Dear design office,

Our institute at the university shows hydrogen drives to the public. For this we need a four-wheeled, radio-controlled rover that runs on hydrogen and carries a heavy load along campus paths. We need one, with no series to follow.

The load is our concrete cube: 300 mm edges, 62 kg, centre of mass in its middle. It has hand grips in two opposite faces, with their lower edges 207 mm above its base. Two people lift it in and out from above. It must not slide or topple off.

Power comes from a 300 W fuel cell, and the electrics run at 24 V like the rest of our equipment. We fill 3-litre, 300 bar cylinders, 110 mm across (114 mm over their guards), about 470 mm long, neck M18 x 1.5. The cylinder must come out for filling without opening the body.

On the move, loaded:
- at least 1.3 m/s on the level
- climb a 10 % ramp, and stand on it with the power off
- turn round on a path 4.5 m wide
- 70 mm ground clearance when standing level, and an approach angle of 30 degrees in front
- survive running into a kerb at walking pace, with one front wheel or both

Size and mass:
- at most 1.1 m long and 1.3 m high
- through a 900 mm doorway with the wheels turned any way
- at most 60 kg without the cube

It works outdoors, in rain and spray from its own wheels. People will stand close by. A lost radio link or a hydrogen leak must stop the rover and shut the gas. A bystander must be able to stop it by hand at 500 mm above the ground or higher, and a warning light must stand at least 900 mm up. It should also measure the distance to what is ahead.

Kind regards

# The design

## What the cube and the kerb ask for

I size at the limits: 60 kg of rover and 62 kg of cube, 122 kg or 1,197 N.

- **Ramp.** 10 % takes 119 N, rolling at 3 % another 36 N: 155 N.
- **Wheel loads.** With the cube 147 mm ahead of the rear axle on a 520 mm wheelbase, 72 % of it rests on the rear. With the rover's own mass shared evenly, a rear wheel carries 365 N and a front wheel 233 N. I take three times this for bumps.
- **Kerb.** At 1.5 m/s the rover holds 137 J. If both front tyres give 34 mm, each takes 2 kN on average. The rover then slows at 33 m/s², and the cube pushes its holder with 2.0 kN.
- **Grounding.** The whole weight may land on the two lower rails, 600 N each.

## Choosing the layout

| Question | Chosen | Rejected, and why |
|---|---|---|
| Turning | steered front wheels | Skid steering: scrub of up to 0.8 x 1,197 N x 0.52 m / 2 = 249 N m needs 52 N m a side; the ramp needs only 10 |
| Cube | towards the driven rear axle | Midway: only 598 N on the driven wheels, against 730 N here, so 18 % less grip on wet ground |
| Motors | in the frame, with half-shafts | At the wheels: about 2 kg more on each rear corner's arms, in the spray |
| Nose | undercut from 154 to 97 mm | Flat at 97 mm: 23 degrees of approach; the undercut gives 36 |
| Cylinder | in an open recess in the left side | Under the deck: filling would mean opening the body |

The stack sits in the nose behind a grille, the electronics in a pan between the axles, and the battery in a recess opposite the cylinder.

## A frame that carries the cube on two rails

The frame is bolted from 20 x 20 slotted profile, so one rover needs no welding jig. The cube stands over two top rails, 182 mm apart, that span 419 mm between posts. Taken as a central load, 304 N on each gives 32 N m. At the cross-bored section (about 730 mm³) that is 44 MPa, or 132 MPa in a bump; 6063-T6 yields at about 170.

The holder is 303 x 308 mm inside. Its rim stands 195 mm above the cube's base: over the centre of mass at 150, so the cube can't topple out, and under the grips at 207. Whether the holder bears the kerb's push, about twice 2.0 kN at its peak, isn't shown: its rivets, its four M4 screws and the thin floor between screws and walls have to be worked out before release.

## Wheels that follow the ground

Each wheel hangs on two wishbones, 175 mm long and 84 mm apart. Two coil-over dampers a wheel allow about 22 mm up and 28 mm down in front, and 20 and 25 mm behind. At their fitted length the eight springs carry about 1,000 N, which is close to the laden rover less its wheels and hubs.

A kerb blow of 2 kN at axle height puts 46/84 of itself, 1.1 kN, on the lower arm and 905 N on the upper. At the lower arm's inner pivot this makes 192 N m; over lugs 56.8 mm apart that is 3.4 kN on an 8 x 10 mm bush, 42 MPa. One wheel driven onto its stop adds 2 kN x 61 mm = 122 N m, which makes 5.5 kN and 69 MPa. The blow's peak, about twice its mean if the tyre acts as a spring, doubles these, and plastic bushes bear 80 MPa at best: the front lower arms need stronger inner pivots, with pins, metal bushes and lug joints sized for 11 kN.

The hubs run in two 6002 bearings, 22 mm apart. A rear bump of 1.1 kN puts 2.4 kN on the outer one, within its static rating of about 2.85 kN. The kerb blow puts 4.3 kN on it, which is too much. The front hubs need taper roller bearings sized for the blow's peak, with housings and hubs to suit; ball bearings that strong find no room between knuckle and wheel.

## Torque at the wheels and the steering

| Axis | Needs | Has |
|---|---|---|
| Rear wheel | 155 N x 0.13 m / 2 = 10 N m | 14 N m rated, 28 peak; half-shaft 40 |
| Rear wheel, parked | 119 N x 0.13 m / 2 = 7.7 N m | spring brake 0.5 N m x 27 = 13.5 N m |
| Steering at standstill, at lock | about 9.8 N m for tyre patches of 30 mm radius at friction 0.8, plus rolling and kingpin friction | 12 N m; rolling drag adds 1.2, which leaves about 1 for the kingpins: to be tested, and a stronger servo fitted if it stalls; clutch slips at 18 |

At 110 rpm a 260 mm tyre runs 1.5 m/s. One crank moves both tie rods. At 21 degrees of crank the inner wheel stands at 25 degrees and the outer at 17.4.

The wheel's centre lies 67 mm outside its kingpin, so about 290 N on one wheel, straight ahead, makes the clutch slip. This protects the servo, but the steering then runs to its stop. Near people that is a dangerous swerve, so the control board cuts the drives and closes the brakes once the crank strays from where the servo should have it by then. A sensor ahead of the clutch would miss the slip; the servo's sits past it, on the output shaft that carries the crank, and reports over the signal lead. Two brakes of 13.5 N m and the rolling drag hold back with 244 N, which stops 122 kg from 1.5 m/s in about 0.6 m on the level. Down the 10 % ramp only 125 N of that is left, and it takes about 1.1 m. How far the rover swerves by then is to be tested before anyone stands near it; too far calls for stronger brakes.

## Hydrogen, and what stops the rover

A normally closed valve in the regulator's inlet shuts the cylinder. A hose leads to the supply valve and the air-cooled stack; two fans draw through a hood over its outlet face. The relief valve vents through a pipe above the deck. One leak sensor hangs over the stack, another beside the regulator.

The stack gives 36 V x 8.3 A = 299 W. A converter floats a 25.6 V, 10 Ah battery at 27.6 V and 9 A, so 248 W reaches the bus and the battery covers peaks. The stop button, a leak, a lost link or a strayed crank drops the contactor and the gas valves; the spring brakes then close.

## Pieces for a single rover

At one a year nothing earns a tool, so every shape comes from stock, sheet, plate or a printer.

| Pieces | Material | Process, and what it asks |
|---|---|---|
| Rails, posts, beams | aluminium 6063-T6 | sawn; screws sit in counterbores or slot nuts |
| Cover, end panels, holder | stainless 304, 1.52 mm | laser-cut, folded; inner radius 2 mm |
| Floors, gas bulkhead, battery tray; sensor hood | aluminium 5052-H32, 1.9 mm; hood 1.21 mm | laser-cut, folded; clinch nuts for threads |
| Suspension plates, wishbones, steering arms, crank | aluminium 6061-T6, 6.35 mm | laser-cut, drilled in a jig, dowel slots milled; flat outlines |
| Lugs, stem plates, damper feet | aluminium 6061-T6, 9.53 mm | laser-cut and drilled; the lugs and the stem plates' dowel slots also milled |
| Pivot bars, knuckles, uprights, motor plates | aluminium 6061-T6 | milled |
| Bearing housings; hubs; spacers | aluminium 6061-T6; steel C45; stainless 303 | turned |
| Pivot pins | stainless 420 | turned, hardened, ground |
| Saddles, battery stops, deck base, box cradle, badge | PETG | filament printing; a flat side to print on |
| Mast foot, beacon socket, air duct, fan hood, clamp shells | PA12 | nylon powder printing |
| Mast tube; vent pipe | aluminium 6063-T6; stainless 316 | sawn from tube |
| Holder mat | EPDM | laser-cut |
| Control board | FR4 | etched and soldered |

Bought: wheels, dampers, gearmotors, half-shafts, servo, rod ends, cylinder, regulator, valves, stack, battery, converters, driver, switches, sensors, beacon.

## Keeping leads off the steering

The stack's six leads pass the crank as one loom in an 11 mm clip on a post. Battery cables keep to the right, away from the gas. The beacon's lead runs inside the mast. No cable crosses a suspension or steering joint.

## Building and servicing it

1. Dowel and screw each axle's two suspension plates to their motor plates, add the posts, and set both units on the lower rails.
2. Hang the wishbones, hubs and half-shafts.
3. Lay in the floor with its electronics; link the steering.
4. Mount the stack and fans; close the top of the frame; clip the cables.
5. Fit the battery tray, nose floor, panels and cover, then the gas bulkhead through the left recess.
6. Add mast, holder, sensor and wheels; strap in battery and cylinder; test for leaks.

For filling, open two straps, unplug the valve's lead, release two hoses and lift the cylinder over its saddles. The gas bulkhead is also the hatch to the electronics.

## Check against the brief

| Target | Verdict |
|---|---|
| Cube held, grips free | grips met: 11.5 mm between rim and grips; the holder's strength in a kerb blow is still to be worked out |
| 300 W, 24 V | met: 300 W at the stack, 248 W on the bus |
| Cylinder out without opening the body | met: the recess opens 596 x 141 mm; with its regulator the cylinder is 549 mm long and 114 across |
| 1.3 m/s | met: 1.5 |
| 10 % ramp, climb and hold | met: 10 of 14 N m; 7.7 of 13.5 N m |
| Turn within 4.5 m | met: 3.7 m |
| Clearance 70 mm | not shown: 78.5 mm at ride height, under the lower kingpins' heads; the rails, at 80 mm, sink about 5 mm if the rover weighs the full 60 kg. The tyres' squash comes off too and may take 5 mm at most: to be measured laden, with stiffer springs if it takes more, and firmer tyres too if it takes over 8.5, as springs don't lift the kingpins |
| Approach 30 degrees | met: 36 at ride height |
| Kerb, both wheels | missed: the outer front bearings exceed their static rating, and the peak overloads the lower arms' inner bushes |
| Kerb, one wheel | missed: at the stop, the crank's nose bends above about 1.2 kN; each front knuckle needs its own stop on its lower pivot bar, touching before the crank's and sized for the blow's peak, to spare tie rod and crank |
| Length 1.1 m, height 1.3 m | met: 910 and 1,174 mm |
| 900 mm doorway | met: 709 mm straight, under 790 at full lock |
| 60 kg | estimated at 48 kg; to be weighed |
| Rain and spray | to be tested; the recesses are open and the grille lets spray in, so the fans, leak sensors, gearmotors, gas valves, distance sensor and beacon are sealed types, like the units in the floor pan; the stack itself has to breathe and can't be sealed, so its maker has to say how much spray it bears; if too little, the air duct needs a baffle |
| Stop on leak or lost link | to be tested |
| Stop button, warning light | met: 625 and 1,072 mm |
| Distance ahead | sensor fitted; to be tested |

The stack's purge gas leaves under the nose, not above the deck. That is a miss, as it can rise back into the body from there. It needs its own pipe above the deck, with a trap at the foot that lets the water out but not the gas. The trap's size depends on how much water the stack purges, which its maker has to say.

The servo has no brake, and a stop cuts its power too, so the front wheels can turn while the rover still rolls. This stays open: it needs a spring brake that closes with the other two.

A trade-off I accept: on the control board the plugs of the cylinder's valve and the gas lamp can be swapped, and so can the two leak-sensor plugs; each pair is wired alike.

I have yet to draw the hub bearings, arm pivots, knuckle stops, servo brake and purge pipe into the model below. All of them hold up its release.

design.py (build123d, millimetres) builds the pieces and their assembly, and ends with product, the parts list, where each made piece names the folder of its shop programs. Its other words: bodies: what moves as one, the first standing still; joins: how the copies of a body hold; joints: a tree, each at 0 in the pose drawn; stops: copies that meet at the end of a range; loops: pins that close a linkage; rolls: how it runs on the floor; springs: their two ends; cables: drawn only; order: each copy with the way it comes from, and how far; show: about six seconds of the product at work; along: threaded on before the wire is fixed; carries: the load of its use; yearly: how many are made in a year; spec: the ratings, loads, sizes and flows of such a product; drives: what moves each axis; tools: tool points with their payload. Part 1 of 4:

FILE: design.py
"""Four-wheeled hydrogen fuel cell rover. The grille faces -x, the cylinder lies on the left side (-y)."""
import math
from contextlib import contextmanager
from functools import cache

from build123d import *


# ---- stock
SKIN, TRAY, HOOD_T, PLATE, LUG_T = 1.52, 1.9, 1.21, 6.35, 9.53  # sheet and plate gauges
BEND_R, LEAD_IN = 2, 0.4
BAR = 20  # slotted aluminium profile 20 x 20, slot 5
SLOT_W, SLOT_LIP, SLOT_DEEP, SLOT_ROOM, BAR_CORE = 5, 1.8, 6.35, 11.5, 4.2
HEAD_BORE, HEAD_SINK = 9.5, 7  # the frame screws' heads bear on the profile's core
DOWEL_L, LUG_DOWEL, DOWEL, DOWEL_BLIND = 10, 3, 4, 4  # ISO 2338: length, two diameters, and how far they stand in a wishbone
DOWEL_HOLE = DOWEL_L / 2 + 1
DOWEL_SLOT = 1  # the second dowel of each pair stands in a slot this much longer than wide
PITCH = {2.5: 0.45, 3: 0.5, 4: 0.7, 5: 0.8, 6: 1, 12: 1.75}
CLEAR = {2.2: 2.6, 2.5: 2.9, 4: 4.5, 5: 5.5, 6: 6.6}
WASHER_T = {4: 0.8, 5: 1, 6: 1.6}
CLINCH_HOLE = {4: 5.4, 5: 6.4}

# ---- body
NOSE_X, TAIL_X, SIDE_Y, SKIRT_Z, DECK_Z = -627, 273, 180, 97, 370
INNER_Y, UNDER_DECK = SIDE_Y - SKIN, DECK_Z - SKIN
CHIN_Z, CHIN_X, CHIN_END = 154, -605, -471  # the undercut of the nose
ARCH_R, ARCH_TIP, SEAM = 180, -528, 0.3  # the front panel's tab in the deck
FRONT_WINDOW, REAR_WINDOW = (-436, -266, 198), (87, 218, 215)  # from, to, top
RECESS, RECESS_Z, RECESS_Y, RECESS_R = (-425, 171), 227, 176, (28, 42)
EDGE_NOTCH_Z, EDGE_NOTCH, EDGE_SLIT = (298, 338), 2, (7, 2)  # in the side walls' front and rear edges
HOSE_SLOT, HOSE_SLOT_SIZE = (-506, 231), (118, 50)
STRAP_X, STRAP_SLOT_X, STRAP_SLOT, STRAP_SLOT_Y, STRAP_SLOT_Z = (-160, 40), (-166, 42), (40, 4), 163, 197
STRAP_W, STRAP_T = 25, 1.5
SPARE_HOLE_X, SPARE_HOLE_Y = (-495, -202, 230), 143
EARTH_STUD = (148, -165)
COMB_PITCH, COMB_AF, COMB_COLUMNS, COMB_ROWS, COMB_Z = 20, 16, 8, 8, 178  # honeycomb grille
BADGE, BADGE_Z, BADGE_SCREW_Y = (170, 90, 4), 248, 69
DUCT_SCREW_Y, DUCT_SCREW_Z = 157, 325
NOSE_SCREW, CHIN_SCREW, SHELF_SCREW = (-615, 167), (-452, 118), (-62, 217)  # in the side walls
SKIRT_SCREW_X, SKIRT_SCREW_Z = (-209, 77), 137
HAND_HOLE, HAND_HOLE_Z, TAIL_SCREW_Y = (140, 52), 314, 140  # in the rear panel: a grip, and the way to the brake levers
GAS_LAMP_AT = (246, -108)

# ---- wheels and suspension
FRONT_X, REAR_X, AXLE_Z = -373, 147, 130
TYRE_D, TYRE_W, BEAD_D, RIM_W, RIM_D, TREAD_BLOCKS = 260, 85, 100, 55, 127, 26  # tyre 3.00-4
RIM_BOLT_R, RIM_DISC_R, RIM_CONE_H = 25, 36, 12
PIVOT_Y, ARM_L, LOWER_Z, UPPER_Z = 70, 175, 92, 176
KINGPIN_Y, WHEEL_OFFSET = PIVOT_Y + ARM_L, 67
PIVOT_D, PIN_HOLE, BUSH_D, BUSH_FLANGE, PLAY = 8, 8.03, 10, 1, 0.1
LUG_R, LUG_TAIL, LUG_SCREWS, ARM_GAP = 8, 38, (19, 32), 9  # one lug for all wishbones
LUG_DOWELS = (13, 25.5)
LUG_DOWEL_SEAT = LUG_DOWEL - 0.02  # a lug's holes go through, so they grip their m6 dowels
LUG_W = 9  # a lug is faced to this width, which sets its hinge's end play
TOWER_GAP, TOWER_FOOT, TOWER_TOP = 68, 82, 225  # the suspension plates of one axle
TOWER_SCREW_Z = (148, 215)
FRONT_FORK, REAR_FORK = 72, 82  # the widths between the outer bushes
INNER_LUG_X = TOWER_GAP / 2 - PLAY - BUSH_FLANGE - LUG_W / 2
STEM_W, STEM_SCREW_X = 22, 5.5
STEM_PLATE_L, STEM_DOWELS, STEM_END_SCREW = 90, (25.5, 84), 74  # under the front upper arm's stem
SHOCK_L, SHOCK_BUMP, SHOCK_DROOP, SHOCK_EYE, EYE_D = 96, 12, 15, 9.8, 14
SHOCK_Z, SHOCK_Y, SHOCK_LEAN = 110, {"front": 170, "rear": 174}, {"front": 30, "rear": 0}
SPRING_D, SPRING_SEAT, SPRING_L = 21, 15, 56
FOOT_L, FOOT_H, FOOT_SCREW = 26, 19, 8  # the dampers' feet
EYE_OFF = WASHER_T[6] + PLAY + SHOCK_EYE / 2  # from a damper's axis to the face that carries its eye
EYE_X = {"front": TOWER_GAP / 2 - EYE_OFF, "rear": TOWER_GAP / 2 + PLATE + EYE_OFF}
FOOT_X = {end: x - EYE_OFF - LUG_T / 2 for end, x in EYE_X.items()}
UPRIGHT_T, PIVOT_BAR_W, PIVOT_BAR_T = 16, 20, 13.8
KNUCKLE_TOP, KNUCKLE_FOOT, KNUCKLE_SHOULDER = UPPER_Z - AXLE_Z - 8, LOWER_Z - AXLE_Z + 8, 20
HOUSING_D, HOUSING_L, SPIGOT_D, SPIGOT_L, HOUSING_PCD = 54, 42, 32, 3, 43
BEARING_BORE, BEARING_D, BEARING_W, BEARING_GAP = 15, 32, 9, 13  # bearing 6002
SEAT_D, JOURNAL_D = BEARING_D + 0.01, BEARING_BORE + 0.005  # H7 lets the outer rings slide, k5 holds the inner ones
SEAT_START = 15  # from the kingpin to the inner bearing
SEAT_END = SEAT_START + 2 * BEARING_W + BEARING_GAP
FLANGE_D, FLANGE_START, FLANGE_END, STUD_D, STUD_L = 70, 57, WHEEL_OFFSET - SKIN, 12, 23
RIM_HOLE, RIM_PILOT = 16, (15.9, 2.8)
STUB_D, STUB_END = 14, -36
KEY, KEY_L, KEY_SEAT, KEY_WAY = 5, 25, 3, 2.3  # DIN 6885 A, and its depth in shaft and hub
KEY_Z = STUB_END + 1 + KEY_L / 2

# ---- rear drive
GEARBOX_Y, GEARBOX, GEARBOX_PILOT, GEARBOX_PCD, MOTOR_PLATE_T = 62, 58, 32, 52, 10
MOTOR_PLATE_SCREWS, MOTOR_PLATE_DOWEL = (-2, 28), 13  # above the axle
MOTOR_D, MOTOR_FOOT, MOTOR_L, BRAKE_D, BRAKE_L, BRAKE_LEVER_L = 57, 75, 90, 46, 25, 100
JOINT_D, YOKE_L, YOKE_BORE_L, INNER_JOINT_Y, OUTER_JOINT_Y = 28, 39, 27, 112, 197  # universal joints DIN 808
SET_SCREW_Z = YOKE_BORE_L / 2 - YOKE_L

# ---- steering
STEER_POSE = 11
CRANK_LOCK, CRANK_NOSE, CRANK_NOSE_R = 21, 138, 6  # 25 degrees at the inner wheel, where the crank's nose meets the front plate
LOCK_Y = round(CRANK_NOSE * math.sin(math.radians(CRANK_LOCK)) + CRANK_NOSE_R, 1)
STEER_ARM = (90, 56)  # its ball, behind and inside the kingpin
STEER_ARM_SCREW, STEER_ARM_DOWEL = 34, 23  # on both sides of the kingpin
SERVO_X, CRANK_R, CRANK_HALF, HORN_SCREW = -207, 85, 12, 10
SERVO_BOX, SERVO_EARS = (-25, 65, 60, 42), (-15, 55)  # from, to, width, height
STEER_Z = AXLE_Z + KNUCKLE_SHOULDER
BALL_SPACER, BALL_W, BALL_HOLE, ROD_END_L = 3, 9, 6.1, 30
BALL_Z = STEER_Z + PLATE + BALL_SPACER + BALL_W / 2
TIE_L = math.hypot(SERVO_X - CRANK_R - FRONT_X - STEER_ARM[0], KINGPIN_Y - STEER_ARM[1] - CRANK_HALF)
TIE_ROD_L = round(TIE_L - 2 * ROD_END_L + 20)

# ---- frame
RAIL_Y, KEEL_Y, KEEL_Z = 91, 50, 90  # top and lower rails
FLOOR_Z, TOP_Z = KEEL_Z + BAR / 2, UNDER_DECK - BAR / 2
POST_OFF = TOWER_GAP / 2 + PLATE + BAR / 2
POST_X = (FRONT_X - POST_OFF, FRONT_X + POST_OFF, REAR_X - POST_OFF, REAR_X + POST_OFF)
POST_L = UNDER_DECK - 2 * BAR - FLOOR_Z
NOSE_BEAM_X, TAIL_BEAM_X, DECK_BEAM_X = -555, TAIL_X - SKIN - BAR / 2, (-80, 50)
KEEL_ENDS = (POST_X[0] - BAR / 2, TAIL_X - 6)
TOP_ENDS = (NOSE_BEAM_X + BAR / 2, TAIL_BEAM_X - BAR / 2)
STACK_RAIL_ENDS, STACK_RAIL_Z, CHIN_RAIL_SCREW = (NOSE_X + 3, POST_X[0] - BAR / 2), 166, -617
BEAM_CHAMFER = 2
BEAM_SCREW_Y, TAB_SCREW_Y, DECK_SCREW_X, TAIL_DECK_SCREW, TAIL_FOOT_SCREW = 161, 66, -239, 235, 245
SHELF_Z, SHELF_ENDS = {-1: 206, 1: RECESS_Z + 0.5}, {-1: (-258, 86), 1: (POST_X[0] - BAR / 2 + 1, 86)}  # left and right
SHELF_POSTS, SHELF_WALL_SCREWS, WALL_Y = {-1: (1, 2), 1: (0, 1, 2)}, (242, 330), RAIL_Y + BAR / 2
FLOOR_ENDS, CRANK_NOTCH = (FRONT_WINDOW[1] + 10, POST_X[2] - BAR / 2 - 0.5), 45
ON_FLOOR = FLOOR_Z + TRAY

# ---- gas and electrics
CYLINDER_AT, CYLINDER_R, CYLINDER_L, NECK_L = (-314, -165, 292), 55, 466, 18  # the neck's face
CAP_END, BAND_END, BOOT_START, CAP_SEAMS = 67, 102, 378, (70, 190, 310)  # its rubber guards, from the neck
SADDLE_W, SADDLE_SCREWS, CLAMP_R, CLAMP_W, CLAMP_ARC = 70, (222, 248), 61, 44, (128, 244)
SADDLE_X = (CYLINDER_AT[0] + BAND_END + 0.2 + SADDLE_W / 2, CYLINDER_AT[0] + BOOT_START - 0.2 - SADDLE_W / 2)  # the guards butt on them
SADDLE_LIP = 20  # past the axis: the cylinder stays on a 21 degree slope with its straps open
REGULATOR_TURN, COIL_TURN, COIL_Z, COIL_ENDS = 150, -150, -38, (21, 49)  # its shut-off valve's coil
RELIEF_D, RELIEF_R, RELIEF_PORT = 8, 63, (-36, 0, -14)  # the relief hose
VENT_AT, VENT_THREAD, VENT_SEAT, VENT_L, VENT_WALL = (168, -113), 14, 6, 185, 1  # the relief's pipe above the deck
PURGE_END = (-452, 140, 84)
STACK_AT, STACK_SIZE, STACK_FOOT_X, MOUNT_H = (-530, 0, 186), (70, 262, 118), 45, 10
PLENUM, PLENUM_SCREW_Y, PLENUM_SCREW_Z = 24, 124, (29, 99)  # the fan hood
COUPLING_AT, LAMP_Z = (-510, -157, 205), 274
BATTERY_AT, BATTERY_SIZE = (-60, WALL_Y + TRAY, SHELF_Z[1] + TRAY), (250, 84, 110)
BATTERY_STOP, BATTERY_STOP_SCREWS = (16, 50, 42), (12, 32)
BATTERY_STOP_X = [BATTERY_AT[0] + s * (BATTERY_SIZE[0] / 2 + 0.5 + BATTERY_STOP[0] / 2) for s in (-1, 1)]
SWITCH_AT, USB_AT, PANEL_HOLE = (FRONT_X, 305), (FRONT_X, 252), 22.3  # in the right recess
FUSE_AT, FUSE_SIZE, FUSE_BACK = (-270, 299.5), (56, 48, 30), (40, 30, 8)  # the case, and its terminals behind the wall
BATTERY_LEAD_X, LEAD_Z, BATTERY_GROMMET = -216, (293, 306), 8
EAR_T, EAR_OUT = 3, 7
UNITS = {  # middle on the floor, then length, width, height
    "Bus converter": ((-178, 130), (110, 64, 38)), "Brake chopper": ((-52, 130), (80, 50, 30)), "Contactor": ((42, 130), (46, 40, 52)),
    "Stack controller": ((-180, -128), (104, 68, 34)), "Board box": ((-15, -122), (150, 100, 50)),
    "Logic converter": ((-88, 20), (46, 32, 18)), "Radio receiver": ((-88, -20), (46, 26, 14))}
DRIVER_X, DRIVER_SIZE, DRIVER_EARS = 22, (110, 80, 36), (-40, 40)
BOARD_AT, BOARD_BOX = UNITS["Board box"]
BOARD_SIZE, BOARD_T, BOARD_HOLE, BOARD_LIFT = (110, 76), 1.6, (50, 33), 9
BOX_WALL, LID_T, LID_SCREW = 3, 5, (68, 43)
PLUGS = {  # on the board, and the lead's diameter
    "J1": (-39, -30, 3), "J3": (-26, -30, 4), "J11": (-13, -30, 3), "J2": (-1, -30, 3), "J4": (11, -30, 4), "J12": (23, -30, 3), "J5": (37, -30, 4),
    "J6": (-36, 30, 4), "J7": (-21, 30, 3), "J13": (-8, 30, 3), "J8": (5, 30, 3), "J9": (19, 30, 4), "J10": (34, 30, 4)}
ENTRY_Z, USB_ENTRY = {-30: 44, 30: 26}, -57  # each row's leads leave the box at its own height
USB_PLUG = (-32, 10, BOARD_LIFT + 6)  # on the processor module

# ---- on the deck
CUBE, GRIP, GRIP_Z = 300, (155, 44, 40), 229
HOLDER_X, HOLDER_Y, HOLDER_H, HOLDER_LAP, HOLDER_SCREW_X, MAT_T = 153, 155.5, 200, 22, 122, 3
RIVET_X, RIVET_Z, RIVET_HOLE = 141, (22, 106, 190), 4.1
RIVET_SINK = 1  # the tails lie flush inside
MAST_AT, MAST_D, MAST_WALL, MAST_FOOT_D, MAST_FOOT_H, MAST_IN = (212, 95), 40, 2, 50, 287, 80
MAST_WIRE, GROMMET_HOLE, EYELET_HOLE = (MAST_AT[0], 113), 14, 6
POD_OUT, POD_TURN, POD_TOP, POD_D, POD_H, POD_T, POD_WAY = 80, 95, 589, 56, 62, 3, 552  # the stop button on the mast's foot
AERIAL_OUT, AERIAL_TURN, AERIAL_LUG, AERIAL_WAY, AERIAL_HOLE, SMA = 50, 50, 4, 9, 7, 6.35  # behind the beacon
SOCKET_Z, SOCKET_H, SOCKET_IN, SOCKET_SCREW, BEACON_D = 1004, 60, 50, 28, 78
BEACON_H = 110
MAST_L = SOCKET_Z + SOCKET_IN - (DECK_Z + MAST_FOOT_H - MAST_IN)
BOX_X, BASE_L, BASE_T, PEDESTAL_W, PEDESTAL_H, CRADLE_T, BOX_SCREW = -400, 102, 8, 54, 26, 5, 30
HOOD_ENDS, HOOD_W, HOOD_H, HOOD_CHIN = (-86, 49), 46, 52, (-46, 25)
HOOD_SCREWS, HOOD_SCREW_Y, HOOD_SIDE_SCREWS = (-72, 34), 15, ((-36, 18), (-36, 9))
BOX_Z = DECK_Z + PEDESTAL_H + CRADLE_T

X, Y, Z = Vector(1, 0, 0), Vector(0, 1, 0), Vector(0, 0, 1)
BOTH = (-1, 1)
ON = (Align.CENTER, Align.CENTER, Align.MIN)
CUT = Mode.SUBTRACT


# ================================================================ features
def facing(point, way, across=None):
    """The place at a point whose z axis looks along way."""
    return Plane(origin=point, x_dir=across, z_dir=way).location


def polar(r, degrees, centre=(0, 0)):
    return centre[0] + r * math.cos(math.radians(degrees)), centre[1] + r * math.sin(math.radians(degrees))


def bolt_square(pcd):
    return [polar(pcd / 2, 45 + 90 * k) for k in range(4)]


def block(xs, ys, zs, mode=Mode.ADD):
    with Locations((sum(xs) / 2, sum(ys) / 2, sum(zs) / 2)):
        Box(abs(xs[1] - xs[0]), abs(ys[1] - ys[0]), abs(zs[1] - zs[0]), mode=mode)


def boss(d, length, way, *points, mode=Mode.ADD):
    with Locations(*[facing(p, way) for p in points]):
        Cylinder(d / 2, length, align=ON, mode=mode)


def drill(d, depth, way, *points):
    boss(d, depth, way, *points, mode=CUT)


def lead_in(d, way, *points):
    """The chamfer at the mouth of a bore."""
    with Locations(*[facing(p, way) for p in points]):
        Cone(d / 2 + LEAD_IN, d / 2, LEAD_IN, align=ON, mode=CUT)


def reamed(d, z0, z1, *points):
    """A reamed or bored hole along z, with a lead-in at each end."""
    drill(d, z1 - z0, Z, *[(*p, z0) for p in points])
    lead_in(d, Z, *[(*p, z0) for p in points])
    lead_in(d, -Z, *[(*p, z1) for p in points])


def dowel_hole(d, depth, way, *points):
    drill(d, depth, way, *points)
    lead_in(d, way, *points)


def dowel_slot(d, depth, way, along, *points):
    """With a lead-in. It points at the pair's round hole, so that it only clocks the piece."""
    for p in points:
        mouth = Plane(p, x_dir=along, z_dir=way)
        extrude(mouth * slots((d + DOWEL_SLOT, d), [(0, 0)]), depth, mode=CUT)
        extrude(mouth * slots((d + DOWEL_SLOT + 2 * LEAD_IN, d + 2 * LEAD_IN), [(0, 0)]), LEAD_IN, taper=45, mode=CUT)


def tap(d, depth, way, *points):
    """A blind thread, with its core hole three pitches deeper."""
    drill(d, depth, way, *points)
    drill(d - PITCH[d], depth + 3 * PITCH[d], way, *points)


def outline(*corners):
    """A closed sketch through (x, y) or (x, y, corner radius)."""
    area = sum(a[0] * b[1] - a[1] * b[0] for a, b in zip(corners, corners[1:] + corners[:1]))
    with BuildSketch() as shape:
        Polygon(*[c[:2] for c in corners[::1 if area > 0 else -1]], align=None)
        for c in corners:
            if len(c) > 2 and c[2]:
                fillet(shape.vertices().sort_by_distance((c[0], c[1], 0))[0], c[2])
    return shape.sketch


def symmetric(*half):
    """An outline that is the same on both sides of its y axis."""
    return outline(*half, *[(-c[0], *c[1:]) for c in half[::-1] if c[0]])


def folded(path, t, radius=BEND_R):
    """The section of a bent strip that lies t thick to the left of path. A third number at a corner is its own inner radius."""
    ways = [(Vector(b[:2]) - Vector(a[:2])).normalized() for a, b in zip(path, path[1:])]
    near, far = [], []
    for corner, a, b in zip(path, ways[:1] + ways, ways + ways[-1:]):
        across = Vector(corner[:2]) + Z.cross(a + b) * t / (1 + a.dot(b))
        inner, turn = corner[2] if len(corner) > 2 else radius, a.cross(b).Z
        radii = (0, 0) if abs(turn) < 1e-6 else (inner + t, inner) if turn > 0 else (inner, inner + t)
        near.append((*corner[:2], radii[0]))
        far.append((across.X, across.Y, radii[1]))
    return outline(*near, *far[::-1])


def along_x(section, x0, x1, mode=Mode.ADD):
    """Extrudes a section drawn in (y, z)."""
    extrude(Plane.YZ.offset(x0) * section, x1 - x0, dir=X, mode=mode)


def along_y(section, y0, y1, mode=Mode.ADD):
    """Extrudes a section drawn in (x, z)."""
    extrude(Plane.XZ.offset(-y0) * section, y1 - y0, dir=Y, mode=mode)


def along_z(section, z0, z1, mode=Mode.ADD):
    extrude(Plane.XY.offset(z0) * section, z1 - z0, dir=Z, mode=mode)


def turned(*corners, mode=Mode.ADD):
    """Revolves an outline drawn in (r, z) about z."""
    revolve(Plane.XZ * outline(*corners), Axis.Z, mode=mode)


def slots(size, points, rotation=0):
    with BuildSketch() as shape:
        with Locations(*points):
            SlotOverall(*size, rotation=rotation)
    return shape.sketch


def hexagons(flats, *points):
    with BuildSketch() as shape:
        with Locations(*(points or [(0, 0)])):
            RegularPolygon(flats / 2, 6, major_radius=False)
    return shape.sketch


def crossing(a, ra, b, rb, near):
    """Where circles about a and b meet, nearest to near."""
    span = math.dist(a, b)
    way = math.degrees(math.atan2(b[1] - a[1], b[0] - a[0]))
    spread = math.degrees(math.acos((ra ** 2 + span ** 2 - rb ** 2) / (2 * ra * span)))
    return min((polar(ra, way + s * spread, a) for s in BOTH), key=lambda p: math.dist(p, near))


def bearing_of(point, centre):
    return math.degrees(math.atan2(point[1] - centre[1], point[0] - centre[0]))


def shock_top(end):
    return polar(SHOCK_L, 90 + SHOCK_LEAN[end], (SHOCK_Y[end], SHOCK_Z))


def outer_lug_x(fork):
    return fork / 2 + PLAY + BUSH_FLANGE + LUG_W / 2


# ================================================================ frame
def profile_section():
    """Slotted profile 20 x 20, slot 5."""
    mouth, floor = BAR / 2 - SLOT_LIP, BAR / 2 - SLOT_DEEP
    groove = symmetric((SLOT_W / 2, BAR / 2 + 1), (SLOT_W / 2, mouth), (SLOT_ROOM / 2, mouth), (SLOT_ROOM / 2, 6.9), (SLOT_W / 2, floor))
    with BuildSketch() as section:
        RectangleRounded(BAR, BAR, 1.5)
        with PolarLocations(0, 4):
            add(groove, mode=CUT)
        Circle(BAR_CORE / 2, mode=CUT)
    return section.sketch


def profile(x0, x1, tapped=BOTH, seats=()):
    """A length of profile along x, with M5 threads in its ends. seats: the way and the places of counterbored screws."""
    along_x(profile_section(), x0, x1)
    for end in tapped:
        drill(5, 20, X * -end, (x1 if end > 0 else x0, 0, 0))
    for way, places in seats:
        mouths = [X * x - way * BAR / 2 for x in places]
        drill(CLEAR[5], BAR, way, *mouths)
        drill(HEAD_BORE, HEAD_SINK, way, *mouths)


RAIL_SEATS = {s: [(-Z, POST_X), (Y * -s, DECK_BEAM_X)] for s in BOTH}
POST_SEATS = [(-Z, [z - FLOOR_Z - BAR for z in TOWER_SCREW_Z])]
NOSE_POST_SEATS = [*POST_SEATS, (Z, [STACK_RAIL_Z - FLOOR_Z - BAR])]
CROSS_SEATS = [(Z, (-RAIL_Y, RAIL_Y)), (-Z, (-KEEL_Y, KEEL_Y))]
BEAM_SEATS = [(-Y, (-RAIL_Y, RAIL_Y))]


@cache
def make_lower_rail():
    with BuildPart() as rail:
        profile(*KEEL_ENDS, tapped=())
    return rail.part


@cache
def make_top_rail(side):
    with BuildPart() as rail:
        profile(*TOP_ENDS, seats=RAIL_SEATS[side])
    return rail.part


@cache
def make_post():
    with BuildPart() as post:
        profile(0, POST_L, seats=POST_SEATS)
    return post.part


@cache
def make_nose_post():
    with BuildPart() as post:
        profile(0, POST_L, seats=NOSE_POST_SEATS)
    return post.part


@cache
def make_cross_member():
    with BuildPart() as member:
        profile(-WALL_Y, WALL_Y, tapped=(), seats=CROSS_SEATS)
    return member.part


@cache
def make_deck_beam():
    with BuildPart() as beam:
        profile(BAR / 2 - RAIL_Y, RAIL_Y - BAR / 2)
    return beam.part


@cache
def make_end_beam():
    with BuildPart() as beam:
        profile(-INNER_Y, INNER_Y, seats=BEAM_SEATS)
        for s in BOTH:  # room for the cover's bends
            along_y(outline((s * INNER_Y, BAR / 2), (s * (INNER_Y - BEAM_CHAMFER), BAR / 2), (s * INNER_Y, BAR / 2 - BEAM_CHAMFER)), -BAR, BAR, CUT)
    return beam.part


@cache
def make_stack_rail():
    with BuildPart() as rail:
        profile(*STACK_RAIL_ENDS, tapped=(1,))
    return rail.part


def suspension_plate(end):
    """Stands across the frame and carries both wishbones' pins and the dampers' upper eyes."""
    edge, notch = WALL_Y, KEEL_Y + BAR / 2 + 0.5
    eye_y, eye_z = shock_top(end)
    brace = (edge, eye_z - 15, 3) if end == "front" else (edge, eye_z - 42, 3)
    with BuildPart() as plate:
        extrude(symmetric((notch, FLOOR_Z + 1, 1), (notch, TOWER_FOOT, 2), (PIVOT_Y + 10, TOWER_FOOT, 6), (edge, FLOOR_Z + 5, 6), brace,
                          (eye_y - 13, eye_z - 7, 3), (eye_y + 7, eye_z - 7, 6), (eye_y + 7, eye_z + 7, 6), (edge, TOWER_TOP, 6)), PLATE)
        along_z(symmetric((LOCK_Y, 128, 12), (LOCK_Y, 205, 12)), 0, PLATE, CUT)
        for s in BOTH:
            spacer = s * (GEARBOX_Y + MOTOR_PLATE_T / 2)
            reamed(PIN_HOLE, 0, PLATE, (s * PIVOT_Y, LOWER_Z), (s * PIVOT_Y, UPPER_Z))
            reamed(DOWEL, 0, PLATE, (spacer, AXLE_Z + MOTOR_PLATE_DOWEL))
            drill(CLEAR[5], PLATE, Z, *[(spacer, AXLE_Z + z, 0) for z in MOTOR_PLATE_SCREWS])
            drill(6, PLATE, Z, (s * eye_y, eye_z, 0))
            drill(5, PLATE, Z, *[(s * RAIL_Y, z, 0) for z in TOWER_SCREW_Z])
    return plate.part


@cache
def make_front_plate():
    return suspension_plate("front")


@cache
def make_rear_plate():
    return suspension_plate("rear")


# ================================================================ panels
def arch(gap):
    with BuildSketch() as shape:
        with Locations((ARCH_TIP - ARCH_R, 0)):
            Circle(ARCH_R + gap)
    return shape.sketch


DECK_SCREWS = [*[(x, s * BEAM_SCREW_Y) for x in (NOSE_BEAM_X, TAIL_BEAM_X) for s in BOTH], *[(DECK_SCREW_X, s * RAIL_Y) for s in BOTH], (TAIL_DECK_SCREW, -RAIL_Y)]
HOLDER_SCREWS = [(a * HOLDER_SCREW_X, b * RAIL_Y) for a in BOTH for b in BOTH]
BASE_SCREWS = [(BOX_X, s * RAIL_Y) for s in BOTH]
MAST_SCREWS = [(MAST_AT[0] - 42, RAIL_Y), *[(TAIL_BEAM_X, MAST_AT[1] + s * 50) for s in BOTH]]  # in the top rail and the tail beam
CLINCHED_SCREWS = [NOSE_SCREW, CHIN_SCREW, SHELF_SCREW, *[(x, SKIRT_SCREW_Z) for x in SKIRT_SCREW_X]]
BEAM_END_SCREWS = [(NOSE_BEAM_X, TOP_Z), (TAIL_BEAM_X, TOP_Z)]


@cache
def make_cover():
    """Deck and both side walls in one fold, with a long recess on each side."""
    with BuildPart() as cover:
        along_x(folded([(SIDE_Y, SKIRT_Z), (SIDE_Y, DECK_Z), (-SIDE_Y, DECK_Z), (-SIDE_Y, SKIRT_Z)], SKIN), NOSE_X, TAIL_X)
        along_y(outline((NOSE_X, CHIN_Z), (CHIN_X, CHIN_Z), (CHIN_END, SKIRT_Z), (NOSE_X, SKIRT_Z)), -SIDE_Y, SIDE_Y, CUT)
        for x0, x1, top in (FRONT_WINDOW, REAR_WINDOW):
            along_y(outline((x0, SKIRT_Z), (x1, SKIRT_Z), (x1, top, 6), (x0, top, 6)), -SIDE_Y, SIDE_Y, CUT)
        for sides in ((-SIDE_Y, -RECESS_Y), (RECESS_Y, SIDE_Y)):
            along_y(outline((RECESS[0], RECESS_Z, RECESS_R[0]), (RECESS[1], RECESS_Z, RECESS_R[1]), (RECESS[1], DECK_Z), (RECESS[0], DECK_Z)), *sides, CUT)
        block((NOSE_X, NOSE_X + EDGE_NOTCH), (-SIDE_Y, SIDE_Y), EDGE_NOTCH_Z, CUT)
        for z in EDGE_NOTCH_Z:
            block((NOSE_X, NOSE_X + EDGE_SLIT[0]), (-SIDE_Y, SIDE_Y), (z - EDGE_SLIT[1] / 2, z + EDGE_SLIT[1] / 2), CUT)
        block((TAIL_X - EDGE_NOTCH, TAIL_X), (-SIDE_Y, SIDE_Y), (SKIRT_Z, EDGE_NOTCH_Z[1]), CUT)
        along_y(slots(HOSE_SLOT_SIZE, [HOSE_SLOT], 90), -SIDE_Y, -INNER_Y, CUT)
        along_y(slots(STRAP_SLOT, [(x, STRAP_SLOT_Z) for x in STRAP_SLOT_X]), -SIDE_Y, SIDE_Y, CUT)
        along_z(slots(STRAP_SLOT, [(x, s * STRAP_SLOT_Y) for x in STRAP_SLOT_X for s in BOTH]), UNDER_DECK, DECK_Z, CUT)
        along_z(arch(SEAM), UNDER_DECK, DECK_Z, CUT)
        drill(CLEAR[4], SKIN, -Z, *[(*p, DECK_Z) for p in (*DECK_SCREWS, *HOLDER_SCREWS, *BASE_SCREWS, EARTH_STUD)])
        drill(CLEAR[5], SKIN, -Z, *[(*p, DECK_Z) for p in MAST_SCREWS])
        drill(EYELET_HOLE, SKIN, -Z, *[(x, s * SPARE_HOLE_Y, DECK_Z) for x in SPARE_HOLE_X for s in BOTH])
        drill(GROMMET_HOLE, SKIN, -Z, (*MAST_WIRE, DECK_Z))
        drill(VENT_THREAD + 0.5, SKIN, -Z, (*VENT_AT, DECK_Z))
        drill(CLEAR[5], 2 * SIDE_Y, Y, *[(x, -SIDE_Y, z) for x, z in CLINCHED_SCREWS + BEAM_END_SCREWS])
    return cover.part


@cache
def make_front_panel():
    fold = BEND_R + SKIN
    column = COMB_PITCH * math.cos(math.radians(30))
    cells = [(i * column, COMB_Z + (j + i % 2 / 2) * COMB_PITCH) for i in range(-COMB_COLUMNS, COMB_COLUMNS + 1) for j in range(COMB_ROWS - i % 2)]
    lands = [(s * BADGE_SCREW_Y, BADGE_Z) for s in BOTH]
    tab = math.sqrt(ARCH_R ** 2 - (NOSE_X + fold + 2 - ARCH_TIP + ARCH_R) ** 2)
    with BuildPart() as panel:
        along_y(folded([(ARCH_TIP + 1, DECK_Z), (NOSE_X, DECK_Z), (NOSE_X, DECK_Z - 10)], SKIN), -tab, tab)
        along_z(arch(0), CHIN_Z, DECK_Z, Mode.INTERSECT)
        along_z(folded([(NOSE_X + 24, INNER_Y), (NOSE_X, INNER_Y), (NOSE_X, -INNER_Y), (NOSE_X + 24, -INNER_Y)], SKIN), CHIN_Z + 3, DECK_Z - fold - 1)
        drill(CLEAR[2.2], SKIN, X, *[(NOSE_X, *p) for p in lands])
        drill(CLEAR[4], SKIN, X, *[(NOSE_X, s * DUCT_SCREW_Y, DUCT_SCREW_Z) for s in BOTH])
        drill(CLEAR[4], SKIN, -Z, *[(NOSE_BEAM_X, s * TAB_SCREW_Y, DECK_Z) for s in BOTH])
        drill(CLINCH_HOLE[5], 2 * INNER_Y, Y, (NOSE_SCREW[0], -INNER_Y, NOSE_SCREW[1]))
        along_x(hexagons(COMB_AF, *[c for c in cells if min(math.dist(c, p) for p in lands) > 14]), NOSE_X, NOSE_X + SKIN, CUT)
    return panel.part


@cache
def make_rear_panel():
    """With the outlet slots for the stack's air"""
    half = INNER_Y - SEAM
    with BuildPart() as panel:
        along_y(folded([(REAR_WINDOW[1] + 2, FLOOR_Z), (TAIL_X, FLOOR_Z), (TAIL_X, UNDER_DECK - SEAM)], SKIN), -half, half)
        for s in BOTH:
            along_x(outline((s * half, UNDER_DECK), (s * (half - 3), UNDER_DECK), (s * half, UNDER_DECK - 3)), TAIL_X - SKIN, TAIL_X, CUT)
        along_x(slots((60, 6), [(s * 125, 230 + 14 * k) for s in BOTH for k in range(8)]), TAIL_X - SKIN, TAIL_X, CUT)
        along_x(slots(HAND_HOLE, [(0, HAND_HOLE_Z)]), TAIL_X - SKIN, TAIL_X, CUT)
        drill(CLEAR[4], SKIN, -X, *[(TAIL_X, s * TAIL_SCREW_Y, TOP_Z) for s in BOTH])
        drill(CLINCH_HOLE[5], SKIN, Z, (*GAS_LAMP_AT, FLOOR_Z))
        drill(CLEAR[4], SKIN, Z, *[(TAIL_FOOT_SCREW, s * KEEL_Y, FLOOR_Z) for s in BOTH])
    return panel.part


@cache
def make_nose_floor():
    """Closes the undercut nose"""
    half, top, back = INNER_Y - TRAY - BEND_R - 0.5, STACK_RAIL_Z - BAR / 2 - TRAY, FRONT_WINDOW[0] - 1
    with BuildPart() as floor:
        along_y(folded([(NOSE_X + 2, top), (CHIN_X, top), (CHIN_END, SKIRT_Z), (back, SKIRT_Z)], TRAY), -half, half)
        ear = CHIN_SCREW[1] + 10
        along_x(folded([(-INNER_Y, ear), (-INNER_Y, SKIRT_Z), (INNER_Y, SKIRT_Z), (INNER_Y, ear)], TRAY), CHIN_END + 9, back)
        drill(CLINCH_HOLE[5], 2 * INNER_Y, Y, (CHIN_SCREW[0], -INNER_Y, CHIN_SCREW[1]))
        drill(CLEAR[4], TRAY, Z, *[(CHIN_RAIL_SCREW, s * RAIL_Y, top) for s in BOTH])
        drill(EYELET_HOLE, TRAY, Z, (*PURGE_END[:2], SKIRT_Z))
    return floor.part


def unit_screws(name):
    (x, y), (length, _, _) = UNITS[name]
    return [(x + s * (length / 2 + EAR_OUT), y) for s in BOTH]


UNIT_SCREWS = [p for name in UNITS for p in unit_screws(name)]
KEEL_SCREWS = [(x, s * KEEL_Y) for x in (*[SERVO_X + e for e in SERVO_EARS], *[DRIVER_X + e for e in DRIVER_EARS]) for s in BOTH]
BOARD_SCREWS, LID_SCREWS = ([(a * x, b * y) for a in BOTH for b in BOTH] for x, y in (BOARD_HOLE, LID_SCREW))
FUSE_SCREWS = [(FUSE_AT[0] + s * (FUSE_SIZE[0] / 2 + EAR_OUT), FUSE_AT[1]) for s in BOTH]
STOP_SCREWS = [(x, BATTERY_AT[2] + z) for x in BATTERY_STOP_X for z in BATTERY_STOP_SCREWS]


def rounded_box(xs, ys, r):
    return outline((xs[0], ys[0], r), (xs[1], ys[0], r), (xs[1], ys[1], r), (xs[0], ys[1], r))


@cache
def make_floor():
    """The electrics' pan. Its end walls keep the wheels' spray out, and its corners drain"""
    (front, back), rim, fold = FLOOR_ENDS, SKIRT_SCREW_Z + 10, BEND_R + TRAY + 1
    half, low, high = INNER_Y - fold, SHELF_Z[-1] - 0.5, SHELF_Z[1] - 0.5
    with BuildPart() as floor:
        along_y(folded([(front, high), (front, FLOOR_Z), (back, FLOOR_Z), (back, high)], TRAY), -half, half)
        block(FLOOR_ENDS, (-half, WALL_Y), (low, high), CUT)
        along_x(rounded_box((-CRANK_NOTCH, CRANK_NOTCH), (STEER_Z - 4, high), 4), front, front + TRAY, CUT)
        along_x(folded([(-INNER_Y, rim), (-INNER_Y, FLOOR_Z), (INNER_Y, FLOOR_Z), (INNER_Y, rim)], TRAY), front + fold, back - fold)
        for s in BOTH:
            block(FLOOR_ENDS, (s * (INNER_Y - TRAY), s * INNER_Y), (FLOOR_Z + 2 * fold, rim))
        drill(CLINCH_HOLE[5], 2 * INNER_Y, Y, *[(x, -INNER_Y, SKIRT_SCREW_Z) for x in SKIRT_SCREW_X])
        drill(CLINCH_HOLE[4], TRAY, Z, *[(*p, FLOOR_Z) for p in UNIT_SCREWS])
        drill(CLEAR[4], TRAY, Z, *[(*p, FLOOR_Z) for p in KEEL_SCREWS])
    return floor.part


def side_shelf(side, *lip):
    """A wall on the posts with a shelf out to the cover, which roofs the electrics"""
    wall, top, z, posts = WALL_Y, TOP_Z - BAR / 2 - 4, SHELF_Z[side], [POST_X[k] for k in SHELF_POSTS[side]]
    path = [(side * wall, top), (side * wall, z), *lip]
    along_x(folded(path[::side], TRAY), *SHELF_ENDS[side])
    block((posts[0] - BAR / 2 + 1, posts[-1] + BAR / 2 - 1), (side * wall, side * (wall + TRAY)), (SHELF_WALL_SCREWS[0] - 8, top))
    drill(CLEAR[4], TRAY, Y * side, *[(x, side * wall, z) for x in posts for z in SHELF_WALL_SCREWS])
    drill(CLINCH_HOLE[5], TRAY, Y * -side, (SHELF_SCREW[0], side * INNER_Y, SHELF_SCREW[1]))


@cache
def make_gas_bulkhead():
    """Also the hatch to the electrics: it lifts out through the cylinder's recess"""
    with BuildPart() as bulkhead:
        side_shelf(-1, (-INNER_Y, SHELF_Z[-1]), (-INNER_Y, RECESS_Z - 1))
        drill(CLEAR[4], TRAY, -Y, *[(x, -WALL_Y, z) for x in SADDLE_X for z in SADDLE_SCREWS])
    return bulkhead.part


@cache
def make_battery_tray():
    """Lines the right recess, and carries the main switch, the fuses and the programming socket"""
    with BuildPart() as tray:
        side_shelf(1, (INNER_Y - TRAY, SHELF_Z[1]), (INNER_Y - TRAY, SHELF_SCREW[1] - 10))
        window = [(middle - size / 2 - 0.5, middle + size / 2 + 0.5) for middle, size in zip(FUSE_AT, FUSE_BACK)]
        along_y(rounded_box(*window, 1), WALL_Y, WALL_Y + TRAY, CUT)
        for d, holes in ((PANEL_HOLE, (SWITCH_AT, USB_AT)), (CLINCH_HOLE[4], FUSE_SCREWS), (CLEAR[4], STOP_SCREWS), (BATTERY_GROMMET, [(BATTERY_LEAD_X, z) for z in LEAD_Z])):
            drill(d, TRAY, Y, *[(x, WALL_Y, z) for x, z in holes])
    return tray.part


@cache
def make_holder_tray():
    with BuildPart() as tray:
        along_x(folded([(-HOLDER_Y, HOLDER_H), (-HOLDER_Y, 0), (HOLDER_Y, 0), (HOLDER_Y, HOLDER_H)], SKIN), 4 - HOLDER_X, HOLDER_X - 4)
        drill(RIVET_HOLE, 2 * HOLDER_Y, Y, *[(s * RIVET_X, -HOLDER_Y, z) for s in BOTH for z in RIVET_Z])
        with Locations(*[facing((a * RIVET_X, s * (HOLDER_Y - SKIN), z), Y * s) for a in BOTH for s in BOTH for z in RIVET_Z]):
            Cone(RIVET_HOLE / 2 + RIVET_SINK, RIVET_HOLE / 2, RIVET_SINK, align=ON, mode=CUT)
        drill(CLEAR[4], SKIN, Z, *[(*p, 0) for p in HOLDER_SCREWS])
    return tray.part


@cache
def make_holder_wall():
    half, lap = HOLDER_Y + SKIN, HOLDER_X - HOLDER_LAP
    with BuildPart() as wall:
        along_z(folded([(lap, -half), (HOLDER_X, -half), (HOLDER_X, half), (lap, half)], SKIN), 2, HOLDER_H)
        drill(RIVET_HOLE, 2 * half, Y, *[(RIVET_X, -half, z) for z in RIVET_Z])
    return wall.part


@cache
def make_holder_mat():
    """Keeps the load off the screw heads"""
    with BuildPart() as mat:
        with BuildSketch():
            RectangleRounded(2 * HOLDER_X - 8, 2 * HOLDER_Y - 8, 6)
            with Locations(*HOLDER_SCREWS):
                Circle(4.5, mode=CUT)
        extrude(amount=MAT_T)
    return mat.part


# ================================================================ suspension
@cache
def make_pivot_lug():
    """The eye at each end of a wishbone; the arm's plate is dowelled to its tail's milled seat."""
    with BuildPart() as lug:
        with BuildSketch():
            Circle(LUG_R)
            with Locations((LUG_TAIL / 2, -LUG_R / 2)):
                Rectangle(LUG_TAIL, LUG_R)
        extrude(amount=LUG_W)
        reamed(BUSH_D, 0, LUG_W, (0, 0))
        drill(4, LUG_R, -Y, *[(x, 0, LUG_W / 2) for x in LUG_SCREWS])
        dowel_hole(LUG_DOWEL_SEAT, LUG_R, -Y, *[(x, 0, LUG_W / 2) for x in LUG_DOWELS])
    return lug.part


def at_root(places, x=INNER_LUG_X):
    return [(s * x, y) for s in BOTH for y in places]


def at_fork(places, fork):
    return at_root([ARM_L - y for y in places], outer_lug_x(fork))


def lug_dowels(places, fork, stem=False):
    """In a wishbone's underside. The stem plate takes the front upper arm's inner lugs."""
    return [(*p, 0) for p in at_fork(places, fork) + ([] if stem else at_root(places))]


BLIND_HOLE = DOWEL_BLIND + 0.3
STEM_DOWEL_HOLE = DOWEL_L - DOWEL_BLIND + 0.3  # blind in the stem plate too, so that its dowels can't drop out


def wishbone(edge, fork, fork_depth, stem=False):
    """A flat arm from its inner pivot (y = 0) to its fork. edge: the corners of one side, up to the fork's leg."""
    lug_x, tip = outer_lug_x(fork), ARM_L - ARM_GAP
    with BuildSketch() as opening:
        with Locations((0, tip + 1)):
            add(symmetric((lug_x - LUG_W / 2, -fork_depth, fork_depth - 6), (lug_x - LUG_W / 2, 10)))
    extrude(symmetric((edge[0][0], ARM_GAP, 2), *edge, (lug_x + 6, tip, 2)), PLATE)
    along_z(opening.sketch, 0, PLATE, CUT)
    drill(CLEAR[4], PLATE, Z, *[(*p, 0) for p in at_fork(LUG_SCREWS, fork) + (STEM_SCREWS if stem else at_root(LUG_SCREWS))])
    dowel_hole(LUG_DOWEL, BLIND_HOLE, Z, *lug_dowels(LUG_DOWELS[:1], fork, stem))
    dowel_slot(LUG_DOWEL, BLIND_HOLE, Z, Y, *lug_dowels(LUG_DOWELS[1:], fork, stem))


STEM_SCREWS = [*at_root(LUG_SCREWS, STEM_SCREW_X), (0, STEM_END_SCREW)]
ROOT = INNER_LUG_X + LUG_W / 2
FRONT_LEG, REAR_LEG = outer_lug_x(FRONT_FORK) + 6, outer_lug_x(REAR_FORK) + 6


def foot_screws(end):
    return [(s * FOOT_X[end], SHOCK_Y[end] - PIVOT_Y + k * FOOT_SCREW) for s in BOTH for k in BOTH]


@cache
def make_front_upper_arm():
    with BuildPart() as arm:
        wishbone([(STEM_W / 2, 80, 10), (FRONT_LEG, 126, 4)], FRONT_FORK, 40, stem=True)
        dowel_hole(DOWEL, BLIND_HOLE, Z, (0, STEM_DOWELS[0], 0))
        dowel_slot(DOWEL, BLIND_HOLE, Z, Y, (0, STEM_DOWELS[1], 0))
    return arm.part


@cache
def make_stem_plate():
    """Backs the front upper arm's stem from below, and sets its two lugs as far apart as the other arms'"""
    with BuildPart() as plate:
        extrude(symmetric((ROOT, ARM_GAP, 2), (ROOT, LUG_TAIL + 1, 2), (STEM_W / 2, LUG_TAIL + 7, 5), (STEM_W / 2, STEM_PLATE_L, 4)), LUG_T)
        drill(4, LUG_T, Z, *[(*p, 0) for p in STEM_SCREWS])
        drill(CLEAR[4], LUG_T, Z, *[(*p, 0) for p in at_root(LUG_SCREWS)])
        reamed(LUG_DOWEL, 0, LUG_T, *at_root(LUG_DOWELS[:1]))
        dowel_slot(LUG_DOWEL, BLIND_HOLE, -Z, Y, *[(*p, LUG_T) for p in at_root(LUG_DOWELS[1:])])
        dowel_hole(DOWEL, STEM_DOWEL_HOLE, -Z, *[(0, y, LUG_T) for y in STEM_DOWELS])
    return plate.part


@cache
def make_front_lower_arm():
    with BuildPart() as arm:
        wishbone([(ROOT, 42, 20), (FRONT_LEG, 126, 20)], FRONT_FORK, 24)
        along_z(slots((56, 28), [(0, 50)], 90), 0, PLATE, CUT)
        drill(CLEAR[4], PLATE, Z, *[(*p, 0) for p in foot_screws("front")])
    return arm.part


@cache
def make_rear_upper_arm():
    with BuildSketch() as oval:
        for s, mode in ((1, Mode.ADD), (-1, Mode.INTERSECT)):
            with Locations((s * 12, 118)):
                Circle(23, mode=mode)
        fillet(oval.vertices().filter_by_position(Axis.X, -1, 1), 7)
    with BuildPart() as arm:
        wishbone([(ROOT, 42, 6), (24, 60, 30), (24, 120, 32), (REAR_LEG, 140, 4)], REAR_FORK, 21)
        along_z(oval.sketch, 0, PLATE, CUT)
    return arm.part


@cache
def make_rear_lower_arm():
    with BuildPart() as arm:
        wishbone([(ROOT, 42, 20), (REAR_LEG, 92, 20)], REAR_FORK, 24)
        along_z(slots((88, 38), [(0, 68)], 90), 0, PLATE, CUT)
        drill(CLEAR[4], PLATE, Z, *[(*p, 0) for p in foot_screws("rear")])
    return arm.part


@cache
def make_damper_foot():
    with BuildPart() as foot:
        extrude(symmetric((FOOT_L / 2, 0), (FOOT_L / 2, FOOT_H - 5, 2), (FOOT_L / 2 - 6, FOOT_H, 2)), LUG_T)
        drill(6, LUG_T, Z, (0, SHOCK_Z - LOWER_Z - PLATE, 0))
        tap(4, 7, Y, *[(s * FOOT_SCREW, 0, LUG_T / 2) for s in BOTH])
    return foot.part


PIN_GRIP, PIN_L, PIN_D = 81.6, 89, PIVOT_D  # with room for plates 0.3 over their gauge
PIN_GROOVE = (6, 0.8)  # for an E-clip DIN 6799 6


@cache
def make_pivot_pin():
    r, groove, near, far = PIN_D / 2, PIN_GROOVE[0] / 2, PIN_GRIP / 2, PIN_GRIP / 2 + PIN_GROOVE[1]
    half = [(r, near), (groove, near), (groove, far), (r, far), (r, PIN_L / 2 - 0.8), (r - 0.8, PIN_L / 2), (0, PIN_L / 2)]
    with BuildPart() as pin:
        turned(*half, *[(r, -z) for r, z in half[::-1]])
    return pin.part


def sleeve(bore, d, length):
    with BuildPart() as ring:
        Cylinder(d / 2, length, align=ON)
        Hole(bore / 2)
    return ring.part


BEARING_SPACER, BALL_COLLAR = (15.5, 20, BEARING_GAP), (6.2, 9, BALL_SPACER)  # bore, outside, length


@cache
def make_bearing_spacer():
    return sleeve(*BEARING_SPACER)


@cache
def make_ball_spacer():
    return sleeve(*BALL_COLLAR)

@cache
def make_pivot_bar():
    """Hinges in a front fork and carries a kingpin's two bushes."""
    with BuildPart() as bar:
        with BuildSketch():
            RectangleRounded(FRONT_FORK, PIVOT_BAR_W, 2)
        extrude(amount=PIVOT_BAR_T / 2, both=True)
        reamed(BUSH_D, -PIVOT_BAR_T / 2, PIVOT_BAR_T / 2, (0, 0))
        for s in BOTH:
            tap(6, 13, X * -s, (s * FRONT_FORK / 2, 0, 0))
    return bar.part


STUB_WAY, SPIGOT_SEAT = 18, SPIGOT_L + 0.5


def hub_carrier(shape):
    """y is up, z points to the wheel."""
    along_z(shape, -UPRIGHT_T / 2, UPRIGHT_T / 2)
    drill(STUB_WAY, UPRIGHT_T, -Z, (0, 0, UPRIGHT_T / 2))
    drill(SPIGOT_D, SPIGOT_SEAT, -Z, (0, 0, UPRIGHT_T / 2))
    lead_in(SPIGOT_D, -Z, (0, 0, UPRIGHT_T / 2))
    drill(CLEAR[5], UPRIGHT_T, -Z, *[(*p, UPRIGHT_T / 2) for p in bolt_square(HOUSING_PCD)])


@cache
def make_knuckle():
    with BuildPart() as knuckle:
        hub_carrier(symmetric((14, KNUCKLE_FOOT, 4), (40, -2, 4), (40, KNUCKLE_SHOULDER, 2), (9, KNUCKLE_SHOULDER, 5), (9, KNUCKLE_TOP, 2)))
        tap(6, 13, -Y, (0, KNUCKLE_TOP, 0))
        tap(6, 13, Y, (0, KNUCKLE_FOOT, 0))
        tap(5, 11, -Y, *[(s * STEER_ARM_SCREW, KNUCKLE_SHOULDER, 0) for s in BOTH])
        dowel_hole(DOWEL, DOWEL_HOLE, -Y, *[(s * STEER_ARM_DOWEL, KNUCKLE_SHOULDER, 0) for s in BOTH])
    return knuckle.part


@cache
def make_upright():
    """The rear hub carrier"""
    half, low, high = REAR_FORK / 2, LOWER_Z - AXLE_Z, UPPER_Z - AXLE_Z
    with BuildPart() as upright:
        hub_carrier(symmetric((half, low - 8, 2), (half, low + 9, 2), (28, low + 20, 8), (28, high - 22, 8), (half, high - 9, 2), (half, high + 8, 2)))
        for s in BOTH:
            tap(6, 13, X * -s, (s * half, low, 0), (s * half, high, 0))
    return upright.part


CLIP_GROOVE, SHAFT_GROOVE, HOUSING_WAY = (33.7, 1.3), (14.3, 1.1), 27  # DIN 472 32, DIN 471 15
HOUSING_END = UPRIGHT_T / 2 + HOUSING_L


@cache
def make_bearing_housing():
    back, seat, spigot = UPRIGHT_T / 2, SEAT_D / 2, SPIGOT_D / 2 - 0.03
    with BuildPart() as housing:
        turned((HOUSING_WAY / 2, back - SPIGOT_L), (spigot - 0.5, back - SPIGOT_L), (spigot, back - SPIGOT_L + 0.5), (spigot, back), (HOUSING_D / 2, back),
               (HOUSING_D / 2, HOUSING_END - 1), (HOUSING_D / 2 - 1, HOUSING_END), (seat + 0.5, HOUSING_END), (seat, HOUSING_END - 0.5),
               (seat, SEAT_END + CLIP_GROOVE[1]), (CLIP_GROOVE[0] / 2, SEAT_END + CLIP_GROOVE[1]), (CLIP_GROOVE[0] / 2, SEAT_END), (seat, SEAT_END),
               (seat, SEAT_START), (HOUSING_WAY / 2, SEAT_START))
        tap(5, 11, Z, *[(*p, back) for p in bolt_square(HOUSING_PCD)])
    return housing.part


COLLAR_D, JOURNAL_START, STUD_RELIEF = 20, SEAT_START - 4, (9.4, 3)


@cache
def make_hub():
    """Keyed stub axle, wheel flange, the rim's pilot and the centre stud."""
    stub, journal, tip = STUB_D / 2 - 0.02, JOURNAL_D / 2, FLANGE_END + STUD_L
    groove, pilot, step = SEAT_START - SHAFT_GROOVE[1], RIM_PILOT[0] / 2, FLANGE_END + RIM_PILOT[1]
    with BuildPart() as hub:
        turned((0, STUB_END), (stub - 0.8, STUB_END), (stub, STUB_END + 0.8), (stub, JOURNAL_START), (journal, JOURNAL_START + 1),
               (journal, groove), (SHAFT_GROOVE[0] / 2, groove), (SHAFT_GROOVE[0] / 2, SEAT_START), (journal, SEAT_START), (journal, SEAT_END),
               (COLLAR_D / 2, SEAT_END), (COLLAR_D / 2, FLANGE_START), (FLANGE_D / 2, FLANGE_START), (FLANGE_D / 2, FLANGE_END),
               (pilot, FLANGE_END), (pilot, step - 0.3), (pilot - 0.3, step),
               (STUD_RELIEF[0] / 2, step), (STUD_RELIEF[0] / 2, step + STUD_RELIEF[1]), (STUD_D / 2, step + STUD_RELIEF[1]),
               (STUD_D / 2, tip - 1.2), (STUD_D / 2 - 1.2, tip), (0, tip))
        drill(6, FLANGE_END - FLANGE_START, Z, *[(*p, FLANGE_START) for p in bolt_square(2 * RIM_BOLT_R)])
        along_y(slots((KEY_L, KEY), [(0, KEY_Z)], 90), STUB_D / 2 - KEY_SEAT, STUB_D / 2, CUT)
    return hub.part


@cache
def make_steering_arm():
    """Reaches round the kingpin to both of the knuckle's shoulders, with a screw and a dowel in each."""
    x, y = STEER_ARM
    with BuildPart() as arm:
        with BuildSketch():
            add(folded([(15, -7.5), (50, -7.5, 6), (x + 6, y - 4.5)], 15))
            with Locations(STEER_ARM):
                Circle(10)
            add(outline((-40, -7.5, 3), (-15, -7.5), (-15, 8.5, 1), (15, 8.5, 1), (15, -7.5), (40, -7.5), (60, 20), (-40, 20, 12)))
        extrude(amount=PLATE)
        drill(CLEAR[5], PLATE, Z, *[(s * STEER_ARM_SCREW, 0, 0) for s in BOTH])
        reamed(DOWEL, 0, PLATE, (STEER_ARM_DOWEL, 0))
        for way, face in ((Z, 0), (-Z, PLATE)):  # the right arm is the left one turned over
            dowel_slot(DOWEL, PLATE, way, X, (-STEER_ARM_DOWEL, 0, face))
        drill(BALL_HOLE, PLATE, Z, (x, y, 0))
    return arm.part


HORN_PILOT = 10


@cache
def make_steering_crank():
    """On the servo's horn; its nose is the lock stop"""
    with BuildPart() as crank:
        extrude(symmetric((16, -16, 12), (16, CRANK_R - 30, 20), (CRANK_HALF + 9, CRANK_R - 8, 8), (CRANK_HALF + 9, CRANK_R + 9, 8), (CRANK_NOSE_R, CRANK_R + 16, 8), (CRANK_NOSE_R, CRANK_NOSE)), PLATE)
        boss(2 * CRANK_NOSE_R, PLATE, Z, (0, CRANK_NOSE, 0))
        reamed(HORN_PILOT, 0, PLATE, (0, 0))
        drill(CLEAR[4], PLATE, Z, *[(*p, 0) for p in bolt_square(2 * HORN_SCREW)])
        drill(BALL_HOLE, PLATE, Z, *[(s * CRANK_HALF, CRANK_R, 0) for s in BOTH])
    return crank.part


@cache
def make_motor_plate():
    """Spaces and aligns the two suspension plates of an axle; at the rear it carries a gearbox"""
    with BuildPart() as plate:
        extrude(symmetric((TOWER_GAP / 2, -27, 2), (TOWER_GAP / 2, 35, 2)), MOTOR_PLATE_T)
        reamed(GEARBOX_PILOT, 0, MOTOR_PLATE_T, (0, 0))
        drill(CLEAR[5], MOTOR_PLATE_T, Z, *[(*p, 0) for p in bolt_square(GEARBOX_PCD)])
        for s in BOTH:
            tap(5, 11, X * -s, *[(s * TOWER_GAP / 2, y, MOTOR_PLATE_T / 2) for y in MOTOR_PLATE_SCREWS])
            dowel_hole(DOWEL, DOWEL_HOLE, X * -s, (s * TOWER_GAP / 2, MOTOR_PLATE_DOWEL, MOTOR_PLATE_T / 2))
    return plate.part


# ================================================================ printed pieces, deck box and mast
PILOT = {2.2: 1.9, 4.2: 3.3}  # for tapping screws


@cache
def make_saddle():
    """About the cylinder's axis"""
    wall, floor, sill = -WALL_Y - TRAY - CYLINDER_AT[1], SHELF_Z[-1] + TRAY - CYLINDER_AT[2], RECESS_Z + 1 - CYLINDER_AT[2]
    with BuildPart() as saddle:
        extrude(outline((-4, floor), (wall, floor, 3), (wall, 30), (-SADDLE_LIP, 30), (-SADDLE_LIP, sill, 3), (-4, sill, 3)), SADDLE_W)
        drill(2 * CYLINDER_R, SADDLE_W, Z, (0, 0, 0))
        drill(RELIEF_D + 1, SADDLE_W, Z, (*polar(RELIEF_R, REGULATOR_TURN - 180), 0))
        drill(PILOT[4.2], 14, -X, *[(wall, z - CYLINDER_AT[2], SADDLE_W / 2) for z in SADDLE_SCREWS])
    return saddle.part


@cache
def make_battery_stop():
    """One at each end of the battery"""
    width, depth, height = BATTERY_STOP
    with BuildPart() as stop:
        along_x(outline((0, 0), (depth, 0), (depth, height / 2, 4), (depth / 2, height, 4), (0, height)), -width / 2, width / 2)
        along_x(outline((0, 0), (3, 0), (0, 3)), -width / 2, width / 2, CUT)  # room for the tray's bend
        drill(PILOT[4.2], 14, Y, *[(0, 0, z) for z in BATTERY_STOP_SCREWS])
    return stop.part


FAN_Y, FAN_T, FAN_HOLES = 55, 25, 71.5  # 80 mm fans
FAN_CORNERS = [(a * FAN_HOLES / 2, b * FAN_HOLES / 2) for a in BOTH for b in BOTH]
